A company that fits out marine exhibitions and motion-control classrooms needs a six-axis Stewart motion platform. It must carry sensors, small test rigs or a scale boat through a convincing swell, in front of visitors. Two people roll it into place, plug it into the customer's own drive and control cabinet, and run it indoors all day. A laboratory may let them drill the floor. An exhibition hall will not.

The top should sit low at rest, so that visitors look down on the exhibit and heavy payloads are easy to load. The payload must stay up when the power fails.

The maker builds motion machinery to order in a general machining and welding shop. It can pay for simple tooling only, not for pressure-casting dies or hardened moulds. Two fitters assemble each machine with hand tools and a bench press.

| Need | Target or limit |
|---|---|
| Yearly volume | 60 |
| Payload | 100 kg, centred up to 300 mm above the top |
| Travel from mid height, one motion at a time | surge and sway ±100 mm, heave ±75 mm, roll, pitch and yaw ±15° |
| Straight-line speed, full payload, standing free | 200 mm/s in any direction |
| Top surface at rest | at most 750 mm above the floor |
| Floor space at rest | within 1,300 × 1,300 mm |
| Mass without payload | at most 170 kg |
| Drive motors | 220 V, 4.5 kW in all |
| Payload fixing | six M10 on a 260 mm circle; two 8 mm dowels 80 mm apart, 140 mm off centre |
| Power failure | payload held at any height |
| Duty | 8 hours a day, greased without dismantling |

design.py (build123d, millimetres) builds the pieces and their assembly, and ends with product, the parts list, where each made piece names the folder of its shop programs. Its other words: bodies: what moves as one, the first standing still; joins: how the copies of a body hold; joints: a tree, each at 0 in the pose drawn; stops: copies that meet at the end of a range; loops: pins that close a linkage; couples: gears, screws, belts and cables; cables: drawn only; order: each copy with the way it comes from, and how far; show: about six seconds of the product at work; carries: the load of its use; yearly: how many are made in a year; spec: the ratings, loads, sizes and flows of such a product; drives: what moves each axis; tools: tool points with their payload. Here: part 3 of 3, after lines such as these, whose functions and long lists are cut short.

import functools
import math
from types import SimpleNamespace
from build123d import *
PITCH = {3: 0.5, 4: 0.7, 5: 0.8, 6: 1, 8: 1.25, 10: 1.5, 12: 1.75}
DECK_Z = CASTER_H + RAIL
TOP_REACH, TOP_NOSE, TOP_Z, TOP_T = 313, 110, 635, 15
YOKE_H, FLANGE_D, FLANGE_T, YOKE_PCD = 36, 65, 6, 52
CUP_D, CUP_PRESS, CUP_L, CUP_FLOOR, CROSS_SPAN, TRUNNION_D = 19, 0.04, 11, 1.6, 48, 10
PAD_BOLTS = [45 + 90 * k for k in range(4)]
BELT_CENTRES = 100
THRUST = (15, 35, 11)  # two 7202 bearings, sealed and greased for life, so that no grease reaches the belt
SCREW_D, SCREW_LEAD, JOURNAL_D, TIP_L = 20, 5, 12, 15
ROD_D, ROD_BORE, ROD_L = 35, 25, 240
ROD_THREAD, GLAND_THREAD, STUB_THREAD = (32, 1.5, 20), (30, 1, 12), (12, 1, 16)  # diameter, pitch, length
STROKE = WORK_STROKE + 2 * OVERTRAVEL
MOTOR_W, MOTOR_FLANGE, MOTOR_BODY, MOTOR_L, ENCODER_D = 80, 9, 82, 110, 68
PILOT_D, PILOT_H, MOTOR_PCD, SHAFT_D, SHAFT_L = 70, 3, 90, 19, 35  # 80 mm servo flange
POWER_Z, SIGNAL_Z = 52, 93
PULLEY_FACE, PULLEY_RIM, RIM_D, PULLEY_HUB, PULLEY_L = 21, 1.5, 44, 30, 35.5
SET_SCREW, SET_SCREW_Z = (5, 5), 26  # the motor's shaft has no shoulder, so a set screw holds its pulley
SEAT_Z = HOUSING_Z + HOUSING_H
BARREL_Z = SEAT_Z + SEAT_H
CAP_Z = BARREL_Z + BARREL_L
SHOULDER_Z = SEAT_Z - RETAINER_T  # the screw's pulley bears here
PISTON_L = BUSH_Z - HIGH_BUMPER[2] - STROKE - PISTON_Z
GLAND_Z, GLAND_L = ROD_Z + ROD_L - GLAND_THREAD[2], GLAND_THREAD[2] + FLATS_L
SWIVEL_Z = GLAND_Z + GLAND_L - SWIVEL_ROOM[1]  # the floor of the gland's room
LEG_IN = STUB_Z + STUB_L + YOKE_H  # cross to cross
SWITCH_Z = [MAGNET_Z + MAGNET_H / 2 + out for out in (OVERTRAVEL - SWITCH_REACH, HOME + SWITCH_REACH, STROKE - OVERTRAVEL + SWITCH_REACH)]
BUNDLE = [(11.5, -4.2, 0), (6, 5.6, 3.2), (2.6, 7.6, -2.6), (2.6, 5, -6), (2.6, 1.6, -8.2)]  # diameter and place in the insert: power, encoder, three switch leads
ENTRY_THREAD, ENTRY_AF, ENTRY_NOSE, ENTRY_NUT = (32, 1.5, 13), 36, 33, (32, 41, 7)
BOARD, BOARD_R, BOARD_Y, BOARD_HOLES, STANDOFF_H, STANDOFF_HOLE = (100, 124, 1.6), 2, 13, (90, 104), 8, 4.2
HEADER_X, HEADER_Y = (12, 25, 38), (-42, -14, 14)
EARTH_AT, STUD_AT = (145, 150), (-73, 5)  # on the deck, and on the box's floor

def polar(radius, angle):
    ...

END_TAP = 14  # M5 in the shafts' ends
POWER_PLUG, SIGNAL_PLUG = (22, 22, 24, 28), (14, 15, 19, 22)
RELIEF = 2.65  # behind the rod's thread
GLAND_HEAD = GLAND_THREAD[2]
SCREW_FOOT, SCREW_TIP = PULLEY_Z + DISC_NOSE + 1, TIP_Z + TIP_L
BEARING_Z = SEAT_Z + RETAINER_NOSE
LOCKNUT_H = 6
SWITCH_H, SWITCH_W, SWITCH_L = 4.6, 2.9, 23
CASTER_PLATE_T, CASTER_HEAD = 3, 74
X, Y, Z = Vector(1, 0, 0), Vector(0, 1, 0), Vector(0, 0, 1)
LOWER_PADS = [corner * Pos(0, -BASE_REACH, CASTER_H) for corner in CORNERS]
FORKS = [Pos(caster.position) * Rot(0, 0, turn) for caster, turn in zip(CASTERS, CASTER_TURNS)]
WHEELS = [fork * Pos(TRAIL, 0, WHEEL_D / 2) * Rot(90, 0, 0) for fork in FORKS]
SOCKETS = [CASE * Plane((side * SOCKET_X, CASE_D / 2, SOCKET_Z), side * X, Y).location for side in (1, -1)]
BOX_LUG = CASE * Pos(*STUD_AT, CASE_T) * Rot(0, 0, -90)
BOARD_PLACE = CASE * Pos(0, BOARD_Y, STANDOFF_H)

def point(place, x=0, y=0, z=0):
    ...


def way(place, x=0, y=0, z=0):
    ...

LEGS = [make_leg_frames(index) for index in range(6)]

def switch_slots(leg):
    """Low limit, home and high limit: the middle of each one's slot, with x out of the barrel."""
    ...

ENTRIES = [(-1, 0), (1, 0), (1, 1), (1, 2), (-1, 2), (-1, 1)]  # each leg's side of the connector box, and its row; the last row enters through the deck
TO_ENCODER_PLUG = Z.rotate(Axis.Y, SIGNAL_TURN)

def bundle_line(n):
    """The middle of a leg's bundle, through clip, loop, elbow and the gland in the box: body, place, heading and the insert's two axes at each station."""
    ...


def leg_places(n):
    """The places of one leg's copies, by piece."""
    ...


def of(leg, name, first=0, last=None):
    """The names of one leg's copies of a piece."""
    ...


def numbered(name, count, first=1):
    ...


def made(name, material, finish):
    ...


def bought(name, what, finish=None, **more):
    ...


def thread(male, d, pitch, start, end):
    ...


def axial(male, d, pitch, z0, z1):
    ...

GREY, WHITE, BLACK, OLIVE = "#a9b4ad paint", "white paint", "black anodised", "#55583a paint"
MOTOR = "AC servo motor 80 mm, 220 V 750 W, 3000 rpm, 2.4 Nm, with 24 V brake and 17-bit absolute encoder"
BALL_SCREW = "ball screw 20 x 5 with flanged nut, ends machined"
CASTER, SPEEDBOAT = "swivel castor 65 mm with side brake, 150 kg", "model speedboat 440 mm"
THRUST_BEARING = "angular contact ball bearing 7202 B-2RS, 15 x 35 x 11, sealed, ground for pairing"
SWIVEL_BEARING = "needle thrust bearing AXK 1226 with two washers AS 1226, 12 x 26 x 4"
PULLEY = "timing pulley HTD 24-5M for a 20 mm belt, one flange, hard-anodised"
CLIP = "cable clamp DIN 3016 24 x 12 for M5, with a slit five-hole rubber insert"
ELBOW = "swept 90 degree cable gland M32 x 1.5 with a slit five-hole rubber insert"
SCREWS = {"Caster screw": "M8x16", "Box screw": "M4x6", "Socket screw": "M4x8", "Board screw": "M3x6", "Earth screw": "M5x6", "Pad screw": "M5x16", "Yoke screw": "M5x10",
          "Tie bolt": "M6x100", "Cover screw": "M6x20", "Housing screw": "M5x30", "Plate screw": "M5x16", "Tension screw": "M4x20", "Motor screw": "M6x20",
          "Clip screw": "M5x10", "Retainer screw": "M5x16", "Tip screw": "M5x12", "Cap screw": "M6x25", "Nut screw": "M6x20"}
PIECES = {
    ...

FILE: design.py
    **made("Rod", "steel C45", "chrome"), **made("Swivel gland", "steel C45", "chrome"), **made("Rod flange", "steel C45", "chrome"),
    **{name: {"bought": f"ISO4762 {size}", "finish": "zinc steel"} for name, size in SCREWS.items()},
    **bought("Pulley screw", "ISO7380 M5x20"), **bought("Socket nut", "CLINCH M4"), **bought("Swivel nut", "ISO10511 M12x1"), **bought("Standoff", "STANDOFF M3x8"),
    **bought("Access plug", "ISO4026 M8x6"), **bought("Swivel plug", "ISO4026 M4x4"), **bought("Earth stud", "STUD M5x10"), **bought("Earth nut", "ISO4032 M5"),
    **bought("Set screw", "ISO4026 M5x5"), **bought("Lid screw", "ISO10642 M4x10", "zinc steel"), **bought("Plate washer", "ISO7089 M5"), **bought("Swivel washer", "ISO7089 M12"),
    **bought("Top screw", "ISO10642 M8x25", "zinc steel"), **bought("Clock pin", "ISO2338 4x8"), **bought("Pad dowel", "ISO2338 6x16"),
    **bought("Grease plug", "ISO7380 M6x8", "zinc steel"), **bought("Grease washer", "NYLON M6"),
    **bought("Tip washer", "large washer 5.3 x 20 x 1.5", "zinc steel", material="steel"),
    **bought("Caster plate", CASTER, "#c2b078 paint", material="steel", grams=170), **bought("Caster fork", CASTER, "#c2b078 paint", material="steel", grams=200),
    **bought("Caster wheel", CASTER, "dark grey plastic", material="PA6", grams=130), **bought("Caster brake", CASTER, "#b0382a plastic", material="PA6", grams=10),
    **bought("Cable gland", "cable gland M32 x 1.5 with five-hole insert", "#a4aca8 plastic", material="PA6", threads=[axial(True, *ENTRY_THREAD[:2], 0, -ENTRY_THREAD[2])]),
    **bought("Elbow gland", ELBOW, "#a4aca8 plastic", material="PA6", threads=[axial(True, *ENTRY_THREAD[:2], 0, -ENTRY_THREAD[2])]),
    **bought("Gland insert", ELBOW, "black rubber", material="rubber NBR"),
    **bought("Gland nut", "gland locknut M32 x 1.5", "#a4aca8 plastic", material="PA6", threads=[axial(False, *ENTRY_THREAD[:2], 0, ENTRY_NUT[2])]),
    **bought("Bulkhead socket", "modular heavy-duty connector 16B, 500 V 16 A, keyed, with one lever and with power and shielded encoder inserts", "grey paint", material="aluminium", grams=220),
    **bought("Earth lug", "ring terminal M5 for 2.5 mm2", "tin", material="copper"),
    **bought("Boat hull", SPEEDBOAT, "white plastic", material="ABS", grams=650, prop=True), **bought("Boat canopy", SPEEDBOAT, "black plastic", material="ABS", grams=15, prop=True),
    **bought("Boat wing", SPEEDBOAT, "#2f62b0 plastic", material="ABS", grams=25, prop=True), **bought("Boat drive", SPEEDBOAT, "black plastic", material="ABS", grams=10, prop=True),
    **bought("Boat mat", "self-adhesive non-slip mat 24 x 36 x 1, tacky silicone", "white rubber", material="silicone"),
    **bought("Cross", "universal joint cross 19 x 48, case-hardened and ground", WHITE, material="steel"),
    **bought("Needle cup", "sealed needle bearing cup 10 x 19 x 11", WHITE, material="steel"),
    **bought("Retaining ring", "circlip DIN 472 19 x 1", WHITE, material="spring steel", flexible=True),
    **bought("Servo motor", MOTOR, "black paint", material="aluminium", grams=2400,
             threads=[thread(True, d, pitch, (0, -MOTOR_W / 2 - 3, z), (0, -MOTOR_W / 2 - 11, z)) for d, pitch, z in ((POWER_PLUG[0], 1.5, POWER_Z), (SIGNAL_PLUG[0], 1, SIGNAL_Z))]),
    **bought("Motor shaft", MOTOR, "steel", material="steel", grams=650, threads=[axial(False, 5, PITCH[5], -SHAFT_L, END_TAP - SHAFT_L)]),
    **bought("Rating plate", "self-adhesive rating plate 19 x 44", "white plastic", material="PET"),
    **bought("Power plug", "keyed right-angle plug, 6 poles, 500 V 16 A", OLIVE, material="aluminium", grams=70, threads=[axial(False, POWER_PLUG[0], 1.5, 0, 8.5)]),
    **bought("Encoder plug", "keyed right-angle plug, 7 poles, shielded", OLIVE, material="aluminium", grams=30, threads=[axial(False, SIGNAL_PLUG[0], 1, 0, 8.5)]),
    **bought("Screw key", "parallel key DIN 6885 A 4 x 4 x 18", "steel", material="steel"), **bought("Motor key", "parallel key DIN 6885 A 6 x 6 x 18", "steel", material="steel"),
    **bought("Screw pulley", f"{PULLEY}, bore 12 with keyway", "aluminium", material="aluminium"),
    **bought("Motor pulley", f"{PULLEY}, bore 19 with keyway and set screw hole", "aluminium", material="aluminium",
             threads=[thread(False, SET_SCREW[0], PITCH[SET_SCREW[0]], (0, PULLEY_HUB / 2, SET_SCREW_Z), (0, SHAFT_D / 2, SET_SCREW_Z))]),
    **bought("Belt", "toothed belt HTD 320-5M-20", "black rubber", material="rubber"),
    **bought("Cable clip", CLIP, "blackened steel", material="steel"), **bought("Clip insert", CLIP, "black rubber", material="rubber NBR"),
    **bought("Thrust inner ring", THRUST_BEARING, "steel", material="steel"), **bought("Thrust outer ring", THRUST_BEARING, "steel", material="steel", grams=30),
    **bought("Swivel race", SWIVEL_BEARING, "steel", material="steel"), **bought("Swivel cage", SWIVEL_BEARING, "steel", material="steel", grams=6),
    **bought("Swivel bush", "wrapped plain bearing 12 x 14 x 15, PTFE-lined", "bronze", material="bronze"),
    **bought("Locknut", "self-locking slotted nut M15 x 1", "blackened steel", material="steel", threads=[axial(False, THRUST[0], 1, 0, LOCKNUT_H)]),
    **bought("Shaft seal", "radial lip seal 20 x 26 x 4, NBR", "black rubber", material="rubber NBR"),
    **bought("Wiper", "rod wiper seal 35 x 43 x 4/7 for a closed groove, NBR", "black rubber", material="rubber NBR"),
    **bought("O-ring", "ORING 71x2", "black rubber", material="rubber NBR"), **bought("Swivel seal", "ORING 23.5x1.5", "black rubber", material="rubber NBR"),
    **bought("Breather", "sintered breather plug M5", "brass", material="brass", threads=[axial(True, 5, PITCH[5], 0, -5)]),
    **bought("Ball screw", BALL_SCREW, "steel", material="steel", threads=[
        axial(True, THRUST[0], 1, SHOULDER_Z, BEARING_Z + 1), axial(False, 5, PITCH[5], SCREW_FOOT, SCREW_FOOT + END_TAP), axial(False, 5, PITCH[5], SCREW_TIP, SCREW_TIP - END_TAP)]),
    **bought("Ball nut", BALL_SCREW, "steel", material="steel"),
    **bought("Guide strip", "PTFE guide tape 9.7 x 1.5, cut to length", "brown plastic", material="PTFE", flexible=True),
    **bought("Magnet ring", "bonded neodymium ring magnet 50 x 61 x 5, 0.68 T, axial", "dark grey plastic", material="NdFeB", grams=29),
    **bought("Switch", "drop-in magnetic cylinder switch for a 4 mm C-slot, PNP, normally closed, 24 V 50 mA, with clamp screw", "white plastic", material="PA6", grams=3),
}
PIECES["Piston"]["threads"] = [axial(False, *ROD_THREAD[:2], PISTON_L, PISTON_L - ROD_THREAD[2])]
PIECES["Rod"]["threads"] = [axial(True, *ROD_THREAD[:2], 0, ROD_THREAD[2] - RELIEF), axial(False, *GLAND_THREAD[:2], ROD_L, ROD_L - GLAND_THREAD[2] + 2)]
PIECES["Swivel gland"]["threads"] = [axial(True, *GLAND_THREAD[:2], 0, GLAND_HEAD - 2)]
PIECES["Rod flange"]["threads"] = [axial(True, *STUB_THREAD[:2], 0, STUB_THREAD[2])]

CYLINDER = ["Housing cover", "Tie bolt", "Cover screw", "Access plug", "Grease plug", "Grease washer", "Belt housing", "Housing screw", "Motor plate", "Plate screw", "Plate washer", "Tension screw", "Servo motor",
            "Rating plate", "Motor screw", "Power plug", "Encoder plug", "Belt", "Cable clip", "Clip insert", "Clip screw", "Bearing seat", "Bearing retainer", "Retainer screw", "Thrust outer ring",
            "Shaft seal", "Lower bumper", "O-ring", "Barrel", "Switch", "Front cap", "Cap screw", "Rod bush", "Upper bumper", "Wiper", "Breather"]
SPINDLE = ["Ball screw", "Screw key", "Screw pulley", "Thrust inner ring", "Locknut", "Tip bush", "Tip washer", "Tip screw"]
RAM = ["Rod", "Piston", "Ball nut", "Nut screw", "Guide strip", "Guide key", "Magnet ring", "Swivel gland", "Swivel bush", "Swivel plug", "Swivel cage"]
BOAT_PARTS = ["Boat hull-1", "Boat canopy-1", "Boat wing-1", "Boat drive-1"]
RATED_N, PEAK_N, LEG_SPEED = 2500, 7500, 250  # 2.4 and 7.2 Nm through a 5 mm lead at 85%; 3000 rpm
LOW_BEND, HIGH_BEND = 45, 55


def all_of(leg, names):
    return [copy for name in names for copy in of(leg, name)]


def yoke_set(leg, k):
    """Yoke k of a leg (base, lower leg, top, upper leg), then its cups and rings."""
    yokes = [*of(leg, "Base yoke"), *of(leg, "Leg yoke", 0, 1), *of(leg, "Top yoke"), *of(leg, "Leg yoke", 1)]
    return [yokes[k], *of(leg, "Needle cup", 2 * k, 2 * k + 2), *of(leg, "Retaining ring", 2 * k, 2 * k + 2)]


def hinge(name, fixed, moves, at, axis, **more):
    return {"name": name, "type": "hinge", "on": fixed, "moves": moves, "at": list(at), "axis": list(axis), **more}


def pivot(name, fixed, moves, at, axis, moving, straight, bend):
    """One axis of a universal joint: it bends either way from where its two yokes are in line."""
    centre = round(math.degrees(math.asin(axis.dot(moving.cross(straight)))))
    return hinge(name, fixed, moves, at, axis, range=[centre - bend, centre + bend])

bodies = {"base": ["Deck-1"], "top": ["Top plate-1", *numbered("Upper pad", 3), *numbered("Pad dowel", 6), *numbered("Top screw", 12), *numbered("Boat mat", 2), *BOAT_PARTS]}
joints, loops, couples, stops, drives = [], [], [], [], []
# every screw, nut and threaded joint is also set with thread locker, which has no join of its own
# the welds are MAG fillets, stitched under the deck, over fitting gaps that are drawn shut
joins = [["Deck-1", "Hub-1", "weld"], ["Hatch frame-1", "Deck-1", "weld"], ["Lid gasket-1", "Box lid-1", "glue"],
         *[join for mat in numbered("Boat mat", 2) for join in ([mat, "Top plate-1", "glue"], ["Boat hull-1", mat, "rests"])],
         *[[copy, "Connector box-1", "press"] for copy in (*numbered("Standoff", 4), *numbered("Socket nut", 8), "Earth stud-1")]]
for k in (1, 2, 3):
    joins += [[a, b, "weld"] for a, b in ((f"Spoke-{k}", "Hub-1"), (f"Spoke-{k}", f"Lower pad-{k}"), (f"Side rail-{k}", f"Lower pad-{k % 3 + 1}"), (f"Side rail-{k}", f"Lower pad-{(k + 1) % 3 + 1}"),
                                          ("Deck-1", f"Side rail-{k}"), ("Deck-1", f"Spoke-{k}"), ("Deck-1", f"Lower pad-{k}"))]
    joins += [[dowel, f"Upper pad-{k}", "press"] for dowel in numbered("Pad dowel", 2, 2 * k - 1)]
    bodies |= {f"caster {k}": [f"Caster fork-{k}", f"Caster brake-{k}"], f"wheel {k}": [f"Caster wheel-{k}"]}
    joints += [hinge(f"caster swivel {k}", "base", f"caster {k}", point(FORKS[k - 1], z=CASTER_HEAD), Z),
               hinge(f"caster axle {k}", f"caster {k}", f"wheel {k}", WHEELS[k - 1].position, way(WHEELS[k - 1], z=1))]

for leg in LEGS:
    n, one = leg.n, lambda name: of(leg, name)[0]
    bodies["top"] += [*yoke_set(leg, 2), *of(leg, "Clock pin", 1), *of(leg, "Pad screw", 4)]
    bodies |= {
        f"lower cross {n}": of(leg, "Cross", 0, 1),
        f"cylinder {n}": [*all_of(leg, CYLINDER), *yoke_set(leg, 1), *of(leg, "Yoke screw", 0, 6)],
        f"spindle {n}": [*all_of(leg, SPINDLE), one("Pulley disc"), one("Pulley screw")],
        f"rotor {n}": [*all_of(leg, ["Motor shaft", "Motor key", "Motor pulley", "Set screw"]), *of(leg, "Pulley disc", 1), *of(leg, "Pulley screw", 1)],
        f"ram {n}": all_of(leg, RAM),
        f"swivel {n}": [*all_of(leg, ["Rod flange", "Swivel race", "Swivel seal", "Swivel washer", "Swivel nut"]), *yoke_set(leg, 3), *of(leg, "Yoke screw", 6)],
        f"upper cross {n}": of(leg, "Cross", 1),
    }
    travel = [-leg.out, STROKE - leg.out]
    joints += [
        pivot(f"lower pivot A{n}", "base", f"lower cross {n}", leg.foot, way(leg.low, x=1), leg.along, way(leg.low, z=1), LOW_BEND),
        pivot(f"lower pivot B{n}", f"lower cross {n}", f"cylinder {n}", leg.foot, leg.low_axis, leg.along, way(leg.low, z=1), LOW_BEND),
        {"name": f"leg {n}", "type": "slide", "on": f"cylinder {n}", "moves": f"ram {n}", "at": list(point(leg.frame, z=CAP_Z)), "axis": list(leg.along), "range": travel},
        hinge(f"screw {n}", f"cylinder {n}", f"spindle {n}", point(leg.frame, z=BEARING_Z + THRUST[2]), leg.along),
        hinge(f"motor {n}", f"cylinder {n}", f"rotor {n}", leg.motor.position, leg.along),
        hinge(f"twist {n}", f"ram {n}", f"swivel {n}", point(leg.rod, z=(GLAND_Z + SWIVEL_Z) / 2), leg.along),
        pivot(f"upper pivot A{n}", f"swivel {n}", f"upper cross {n}", leg.head, leg.high_axis, way(leg.high, z=-1), leg.along, HIGH_BEND),
    ]
    if n == 1:
        joints.append(pivot("upper pivot B1", "upper cross 1", "top", leg.head, way(leg.high, x=1), way(leg.high, z=-1), leg.along, HIGH_BEND))
    else:  # the other five legs close their loops in the two needle cups of the upper pad's yoke
        loops += [{"between": [f"upper cross {n}", "top"], "at": list(point(leg.high, end * (CROSS_SPAN - CUP_L) / 2, 0, YOKE_H)), "axis": list(way(leg.high, x=1))} for end in (1, -1)]
    couples += [{"follows": f"screw {n}", "drive": f"leg {n}", "ratio": -360 / SCREW_LEAD, "between": [one("Ball screw"), one("Ball nut")], "unit": True},
                {"follows": f"motor {n}", "drive": f"screw {n}", "between": [one("Motor pulley"), one("Screw pulley")], "belt": one("Belt")}]
    stops += [{"joint": f"leg {n}", "at": travel[0], "between": [one("Ball nut"), one("Lower bumper")]},
              {"joint": f"leg {n}", "at": travel[1], "between": [one("Piston"), one("Upper bumper")]}]
    drives.append({"joint": f"leg {n}", "by": [one("Servo motor"), one("Motor shaft")], "rated": RATED_N, "peak": PEAK_N, "speed": LEG_SPEED, "brake": True})
    for k in range(4):
        yoke, *fitted = yoke_set(leg, k)
        joins += [[copy, yoke, how] for copy, how in zip(fitted, ("press", "press", "snap", "snap"))]
    joins += [[one(a), one(b), how] for a, b, how in (
        ("Shaft seal", "Bearing seat", "press"), ("Lower bumper", "Bearing seat", "snap"), ("Rod bush", "Front cap", "press"), ("Upper bumper", "Front cap", "snap"),
        ("Wiper", "Front cap", "snap"), ("Screw key", "Ball screw", "press"), ("Motor key", "Motor shaft", "press"), ("Swivel bush", "Swivel gland", "press"),
        ("Magnet ring", "Piston", "glue"), ("Rating plate", "Servo motor", "glue"))]
    joins += [[pin, yoke, "press"] for pin, yoke in zip(of(leg, "Clock pin"), all_of(leg, ["Base yoke", "Top yoke"]))]
    joins += [[copy, one("Barrel"), "clamp"] for copy in of(leg, "Switch")]


# ---- Order of assembly
def put(copies, source=None, travel=40, **more):
    copies = [copies] if isinstance(copies, str) else copies
    return {"put": copies, **({"from": list(source), "travel": travel} if source else {}), **more}


def aside(name, steps, source, travel):
    return [{"group": name, "steps": steps}, put(f"@{name}", source, travel)]


HOOK_AT, HOOK_TILT, HOOK_PATH = (-16, 0, -23.5), 25.5, [(6.5, 0, 4), (13, 0, 7.5), (0, 0, 45)]  # from its centre: a bare cross tilts out of one ear, then out of the other


def hooked(copy, yoke, mate, moves="cross", sense=1):
    """The way of a cross into a yoke, or of the yoke over the cross; mate is the joint's other yoke."""
    arm = sense * way(yoke, x=1)
    normal = arm.cross(way(mate, x=1))
    cross = Plane(point(yoke, z=YOKE_H), arm, normal * normal.dot(way(yoke, z=1))).location
    turn = {"at": list(point(cross, *HOOK_AT)), "axis": list(way(cross, y=1)), "angle": -HOOK_TILT if moves == "cross" else HOOK_TILT}
    return put(copy, turn=turn, path=[list(way(cross, *move) if moves == "cross" else -way(cross * Rot(0, HOOK_TILT, 0), *move)) for move in HOOK_PATH])


def cup_steps(leg, k, yoke):
    """Presses in a yoke's two cups and fits their rings."""
    return [put(copy, way(yoke, x=end), 70) for copy, end in zip(yoke_set(leg, k)[1:], (1, -1, 1, -1))]


def joint_steps(leg, k):
    """The lower (0) or upper (1) universal joint, built whole at the bench press."""
    seat, yoke = (leg.low, leg.low_yoke) if k == 0 else (leg.high, leg.high_yoke)
    return [put(yoke_set(leg, 2 * k + 1)[0]), hooked(of(leg, "Cross")[k], yoke, seat), *cup_steps(leg, 2 * k + 1, yoke),
            hooked(yoke_set(leg, 2 * k)[0], seat, yoke, "yoke"), *cup_steps(leg, 2 * k, seat), put(of(leg, "Clock pin")[k], way(seat, z=-1))]


def leg_steps(leg):
    n, up, down, out = leg.n, leg.along, -leg.along, way(leg.frame, x=1)
    flank = way(leg.frame, y=leg.side)
    step = lambda name, source=None, travel=40, **more: put(of(leg, name), source, travel, **more)
    upper_thrust, lower_thrust = [put(list(pair), down, 60) for pair in zip(of(leg, "Swivel race"), of(leg, "Swivel cage"))]
    return [
        put([*of(leg, "Ball screw"), *of(leg, "Ball nut")]), step("Piston", up, 280), step("Nut screw", down),
        step("Tip bush", up), step("Tip washer", up), step("Tip screw", up), step("Magnet ring", up, 240), step("Rod", up, 260),
        step("Guide strip", in_place="wound"), step("Guide key", out),
        *aside(f"seat {n}", [step("Bearing seat"), step("Shaft seal", up), step("Lower bumper", up), put(of(leg, "O-ring", 0, 1), up)], down, 100),
        *[put(list(rings), down, 90) for rings in zip(of(leg, "Thrust inner ring"), of(leg, "Thrust outer ring"))],
        step("Locknut", down, 60), step("Bearing retainer", down, 60), step("Retainer screw", down),
        step("Screw key", out), step("Belt housing", down, 60), step("Housing screw", down, 70),
        *aside(f"barrel {n}", [step("Barrel"), step("Grease washer", -out), step("Grease plug", -out)], up, 360),
        *aside(f"cap {n}", [step("Front cap"), step("Rod bush", down), step("Upper bumper", down), step("Wiper", up), put(of(leg, "O-ring", 1), down), step("Breather", -out)], up, 80),
        step("Cap screw", up),
        *aside(f"motor {n}", [put([*of(leg, "Servo motor"), *of(leg, "Motor shaft")]), step("Rating plate", way(leg.motor, x=1)), step("Motor key", way(leg.motor, x=1)),
                              step("Motor plate", down, 50), step("Motor screw", up, 100), step("Motor pulley", down, 50), step("Set screw", way(leg.motor, y=1))], up, 60),
        step("Screw pulley", down, 50), step("Belt", down), step("Pulley disc", down), step("Pulley screw", down), step("Tension screw", out),
        *[move for screw, washer in zip(of(leg, "Plate screw"), of(leg, "Plate washer")) for move in aside(screw.lower(), [put(screw), put(washer, up)], down, 60)],
        *aside(f"foot {n}", [*joint_steps(leg, 0), step("Housing cover", up), put(of(leg, "Yoke screw", 0, 6), up)], down, 30),
        step("Tie bolt", down, 110), step("Cover screw", down), step("Access plug", down),
        # the gland is tightened to 50 Nm, while the guide key keeps the rod from turning
        *aside(f"head {n}", [*joint_steps(leg, 1), step("Rod flange", down), put(of(leg, "Yoke screw", 6), down), step("Swivel seal", down, 60), upper_thrust,
                             *aside(f"gland {n}", [step("Swivel gland"), step("Swivel bush", down), step("Swivel plug", out)], down, 60),
                             lower_thrust, step("Swivel washer", down), step("Swivel nut", down)], up, 50),
        step("Power plug", flank), step("Encoder plug", flank), put(all_of(leg, ["Cable clip", "Clip insert"]), flank), step("Clip screw", flank),
        *[put(copy, way(place, x=1)) for copy, place in zip(of(leg, "Switch"), leg_places(n)["Switch"])],
    ]


def pad_screw_steps(leg):
    """The base yoke's screws go in between the ears of the two forks."""
    return [put(copy, path=[list(way(leg.low, z=17)), list(way(leg.low, *polar(70, angle)))]) for copy, angle in zip(of(leg, "Pad screw"), PAD_BOLTS)]


order = [
    put("Deck-1"), put("Hub-1", -Z), put(numbered("Spoke", 3), -Z), put(numbered("Side rail", 3), -Z), put("Hatch frame-1", -Z),
    *[put(f"Lower pad-{k}", way(pad, y=-1), 110) for k, pad in enumerate(LOWER_PADS, 1)],
    *[step for k in (1, 2, 3) for step in (put([f"Caster {part}-{k}" for part in ("plate", "fork", "brake", "wheel")], -Z), put(numbered("Caster screw", 4, 4 * k - 3), -Z, 110))],
    *[put([f"Elbow gland-{leg.n}", f"Gland insert-{leg.n}"], Z) for leg in LEGS], put(numbered("Gland nut", 6), -Z), put("Earth lug-1", -Z), put("Earth screw-1", -Z),
    *aside("connector box", [
        put("Connector box-1"), put(numbered("Standoff", 4), -Z), put("Earth stud-1", -Z), put("Earth lug-2", Z, 90), put("Earth nut-1", Z, 90),
        put(numbered("Socket nut", 8), -Y, 15), put(numbered("Bulkhead socket", 2), Y), put(numbered("Socket screw", 8), Y),
        put("Switch board-1", path=[[0, -9, 2], [0, 0, 90]]), put(numbered("Board screw", 4), Z),
        put(numbered("Cable gland", 4), -Y), put(numbered("Gland nut", 4, 7), Y)], -Z, 40),
    put(numbered("Box screw", 4), -Z),
    # each leg comes whole from the bench, and is swung aside on its lower joint for the driver to reach each pad screw;
    # it then leans on a prop until its upper pad is screwed on; the props are left out
    *[step for leg in LEGS for step in (*aside(f"leg {leg.n}", leg_steps(leg), way(leg.low, z=1), 40), *pad_screw_steps(leg))],
    *[step for k in (1, 2, 3) for step in aside(f"upper pad {k}", [put(f"Upper pad-{k}"), put(numbered("Pad dowel", 2, 2 * k - 1), Z)], Z, 40)],
    *[put(of(leg, "Pad screw", 4), way(leg.high, z=-1), 75) for leg in LEGS],
    put("Top plate-1", Z), put(numbered("Top screw", 12), Z),
    # the cables' crimped ends are plugged in through the hatch; the six legs are then measured, and the controller is given the crosses' true places
    *aside("lid", [put("Box lid-1"), put("Lid gasket-1", -Z)], Z, 20), put(numbered("Lid screw", 4), Z),
    put(numbered("Boat mat", 2), Z), put(BOAT_PARTS, Z),
]


# ---- Cables
# Rails, all from the cabinet through the two bulkhead sockets and the D-sub:
#   3 x 220 V from each of six servo drives, 4.8 A rated and 14.4 A peak: screened drag-chain power cable of 11.5 mm, 4 x 1.5 mm2 with earth, to the motor's power plug
#   24 V, 0.4 A from each drive's brake relay: a pair of 0.5 mm2 in the power cable
#   5 V, 0.2 A and serial data from each drive's encoder input: shielded encoder cable, to the encoder plug
#   24 V, 0.5 A from the cabinet's supply, fused on the switch board: a three-core lead to each switch, and on to the controller's limit and home inputs.
#     The switches are PNP and normally closed, so a broken or earthed lead, a loose plug or a lost supply reads as a tripped limit.
#     The fused rail returns to an input of its own, without which the drives are not enabled
#   protective earth: 2.5 mm2 from the right socket to the screw in the deck, and from the left one to the stud in the box
# Each drive has its breaker and trips on overload. The stop button on the cabinet ramps the legs down, then opens the drives' contactors and brake relays (stop category 1).
# Each cable is drawn as its jacket, without its cores and without the switch leads' small plugs
INSERT_PITCH = 26  # of the three legs in a socket
LEAD_WAYS = [((46, 52, 116), (67, 53)), ((12, 47, 116), (69, 49)), ((57, 44, 118), (72, 46))]  # each switch lead's place beside the bearing seat, and its x and y before the clip


def leg_cables(leg):
    body, side, (wall, row) = f"cylinder {leg.n}", leg.side, ENTRIES[leg.n - 1]
    here = lambda x, y, z, heading: (body, point(leg.frame, x, side * y, z), way(leg.frame, *heading.normalized()))
    socket_y = MOTOR_W / 2 + 3
    encoder = Vector(BELT_CENTRES, socket_y + SIGNAL_PLUG[2], SEAT_Z + SIGNAL_Z) - TO_ENCODER_PLUG * SIGNAL_PLUG[3]
    leads = [
        [here(BELT_CENTRES, socket_y + POWER_PLUG[2], SEAT_Z + POWER_Z - POWER_PLUG[3], -Z)],
        [here(*encoder, -TO_ENCODER_PLUG), here(78, 61, BARREL_Z + 16, -Z), here(78, 60, SEAT_Z + 2, -Z)],
    ]
    for slot, z, (beside, before) in zip(switch_slots(leg), SWITCH_Z, LEAD_WAYS):
        in_slot = [(body, point(leg.frame * slot, out, 0, height), -leg.along) for out, height in ((0, z - SWITCH_L / 2), (0, BARREL_Z + 56), (7, BARREL_Z + 32))]
        leads.append([*in_slot, here(*beside, Vector(before[0] - beside[0], 0, SEAT_Z - beside[2])), here(*before, SEAT_Z - 12, -Z)])
    runs = bundle_line(leg.n)
    spot = runs[-1][1]
    ends = [[("base", point(SOCKETS[wall < 0], INSERT_PITCH * (row - 1), 0, -10) + Z * up, Y)] for up in ((-8, 8) if row < 2 else (8, -8))]
    for x in HEADER_X:
        header = point(BOARD_PLACE, wall * x, HEADER_Y[row], BOARD[2] + 8)
        toward = Vector(header.X - spot.X, header.Y - spot.Y).normalized()
        ends.append([("base", header + (Z - toward) * 14, toward), ("base", header, -Z)])
    return [{"d": d, "finish": "black rubber" if d > 3 else "grey plastic",
             "through": [[name, list(spot), list(heading)] for name, spot, heading in (*lead, *[(b, p + a * u + c * v, h) for b, p, h, a, c in runs], *end)]}
            for (d, u, v), lead, end in zip(BUNDLE, leads, ends)]


cables = [cable for leg in LEGS for cable in leg_cables(leg)]
cables += [{"d": 3.5, "finish": "#9ab82e plastic", "through": [["base", list(spot), list(heading)] for spot, heading in wire]} for wire in (
    [(Vector(EARTH_AT[0] - 17, EARTH_AT[1], DECK_Z - 2.2), -X), (Vector(100, 190, 95), Y), (point(SOCKETS[0], -38, 0, -10), Y)],
    [(point(BOX_LUG, -17, 0, 2.2), Y), (point(SOCKETS[1], -38, 0, -10), Y)])]


# From mid height the working stroke gives, one at a time, 115 mm of surge and sway, 85 mm of heave, 18 degrees of roll and pitch and 20 of yaw.
# On its casters the controller keeps the payload's centre, at most 300 mm above the plate, under 1.5 m/s2 sideways: with 100 kg a caster lifts
# at 2.1 in the worst pose. The stop button ramps down at the same rate. A limit switch, a drive's trip or a power cut stops the top at up to 10 m/s2,
# so on casters a payload of over 10 kg is also kept under 80 mm/s sideways; such a stop then rocks or slides the base by 1 mm at most.
# For 250 mm/s with the full payload, the pads are tied to the floor by their six M12 threads, with the casters left on.
MID_HEIGHT = 85  # above the parked pose


def ride(seconds, surge=0, sway=0, heave=0, roll=0, pitch=0, yaw=0):
    """The six legs' travel from the parked pose, for a pose of the top."""
    centre = Pos(0, 0, TOP_Z)
    pose = Pos(surge, sway, heave) * centre * Rot(roll, pitch, yaw) * centre.inverse()
    return {"move": {f"leg {leg.n}": round((point(pose, *leg.head) - leg.foot).length - LEG_IN - leg.out, 1) for leg in LEGS}, "seconds": seconds}


product = {
    "name": "Six-axis Stewart motion platform",
    "yearly": 60,
    "pieces": PIECES,
    "bodies": bodies,
    "joins": joins,
    "joints": joints,
    "stops": stops,
    "loops": loops,
    "couples": couples,
    "drives": drives,
    "tools": [{"on": "Top plate-1", "at": [0, 0, TOP_Z + TOP_T], "payload_kg": 100}],
    "carries": [{"on": ["Top plate-1"], "newtons": 1000}],
    "cables": cables,
    "order": order,
    "show": [ride(1.2, heave=2 * MID_HEIGHT), ride(1, heave=MID_HEIGHT, pitch=-12, surge=40), ride(1.2, heave=MID_HEIGHT, pitch=12, surge=-40),
             ride(1, heave=MID_HEIGHT, roll=12, sway=-40), ride(1, heave=MID_HEIGHT, yaw=18), ride(1, heave=MID_HEIGHT, yaw=-16, sway=30), ride(1)],
    "spec": {"grams": 145000, "volts": 220, "watts": 4500},
}
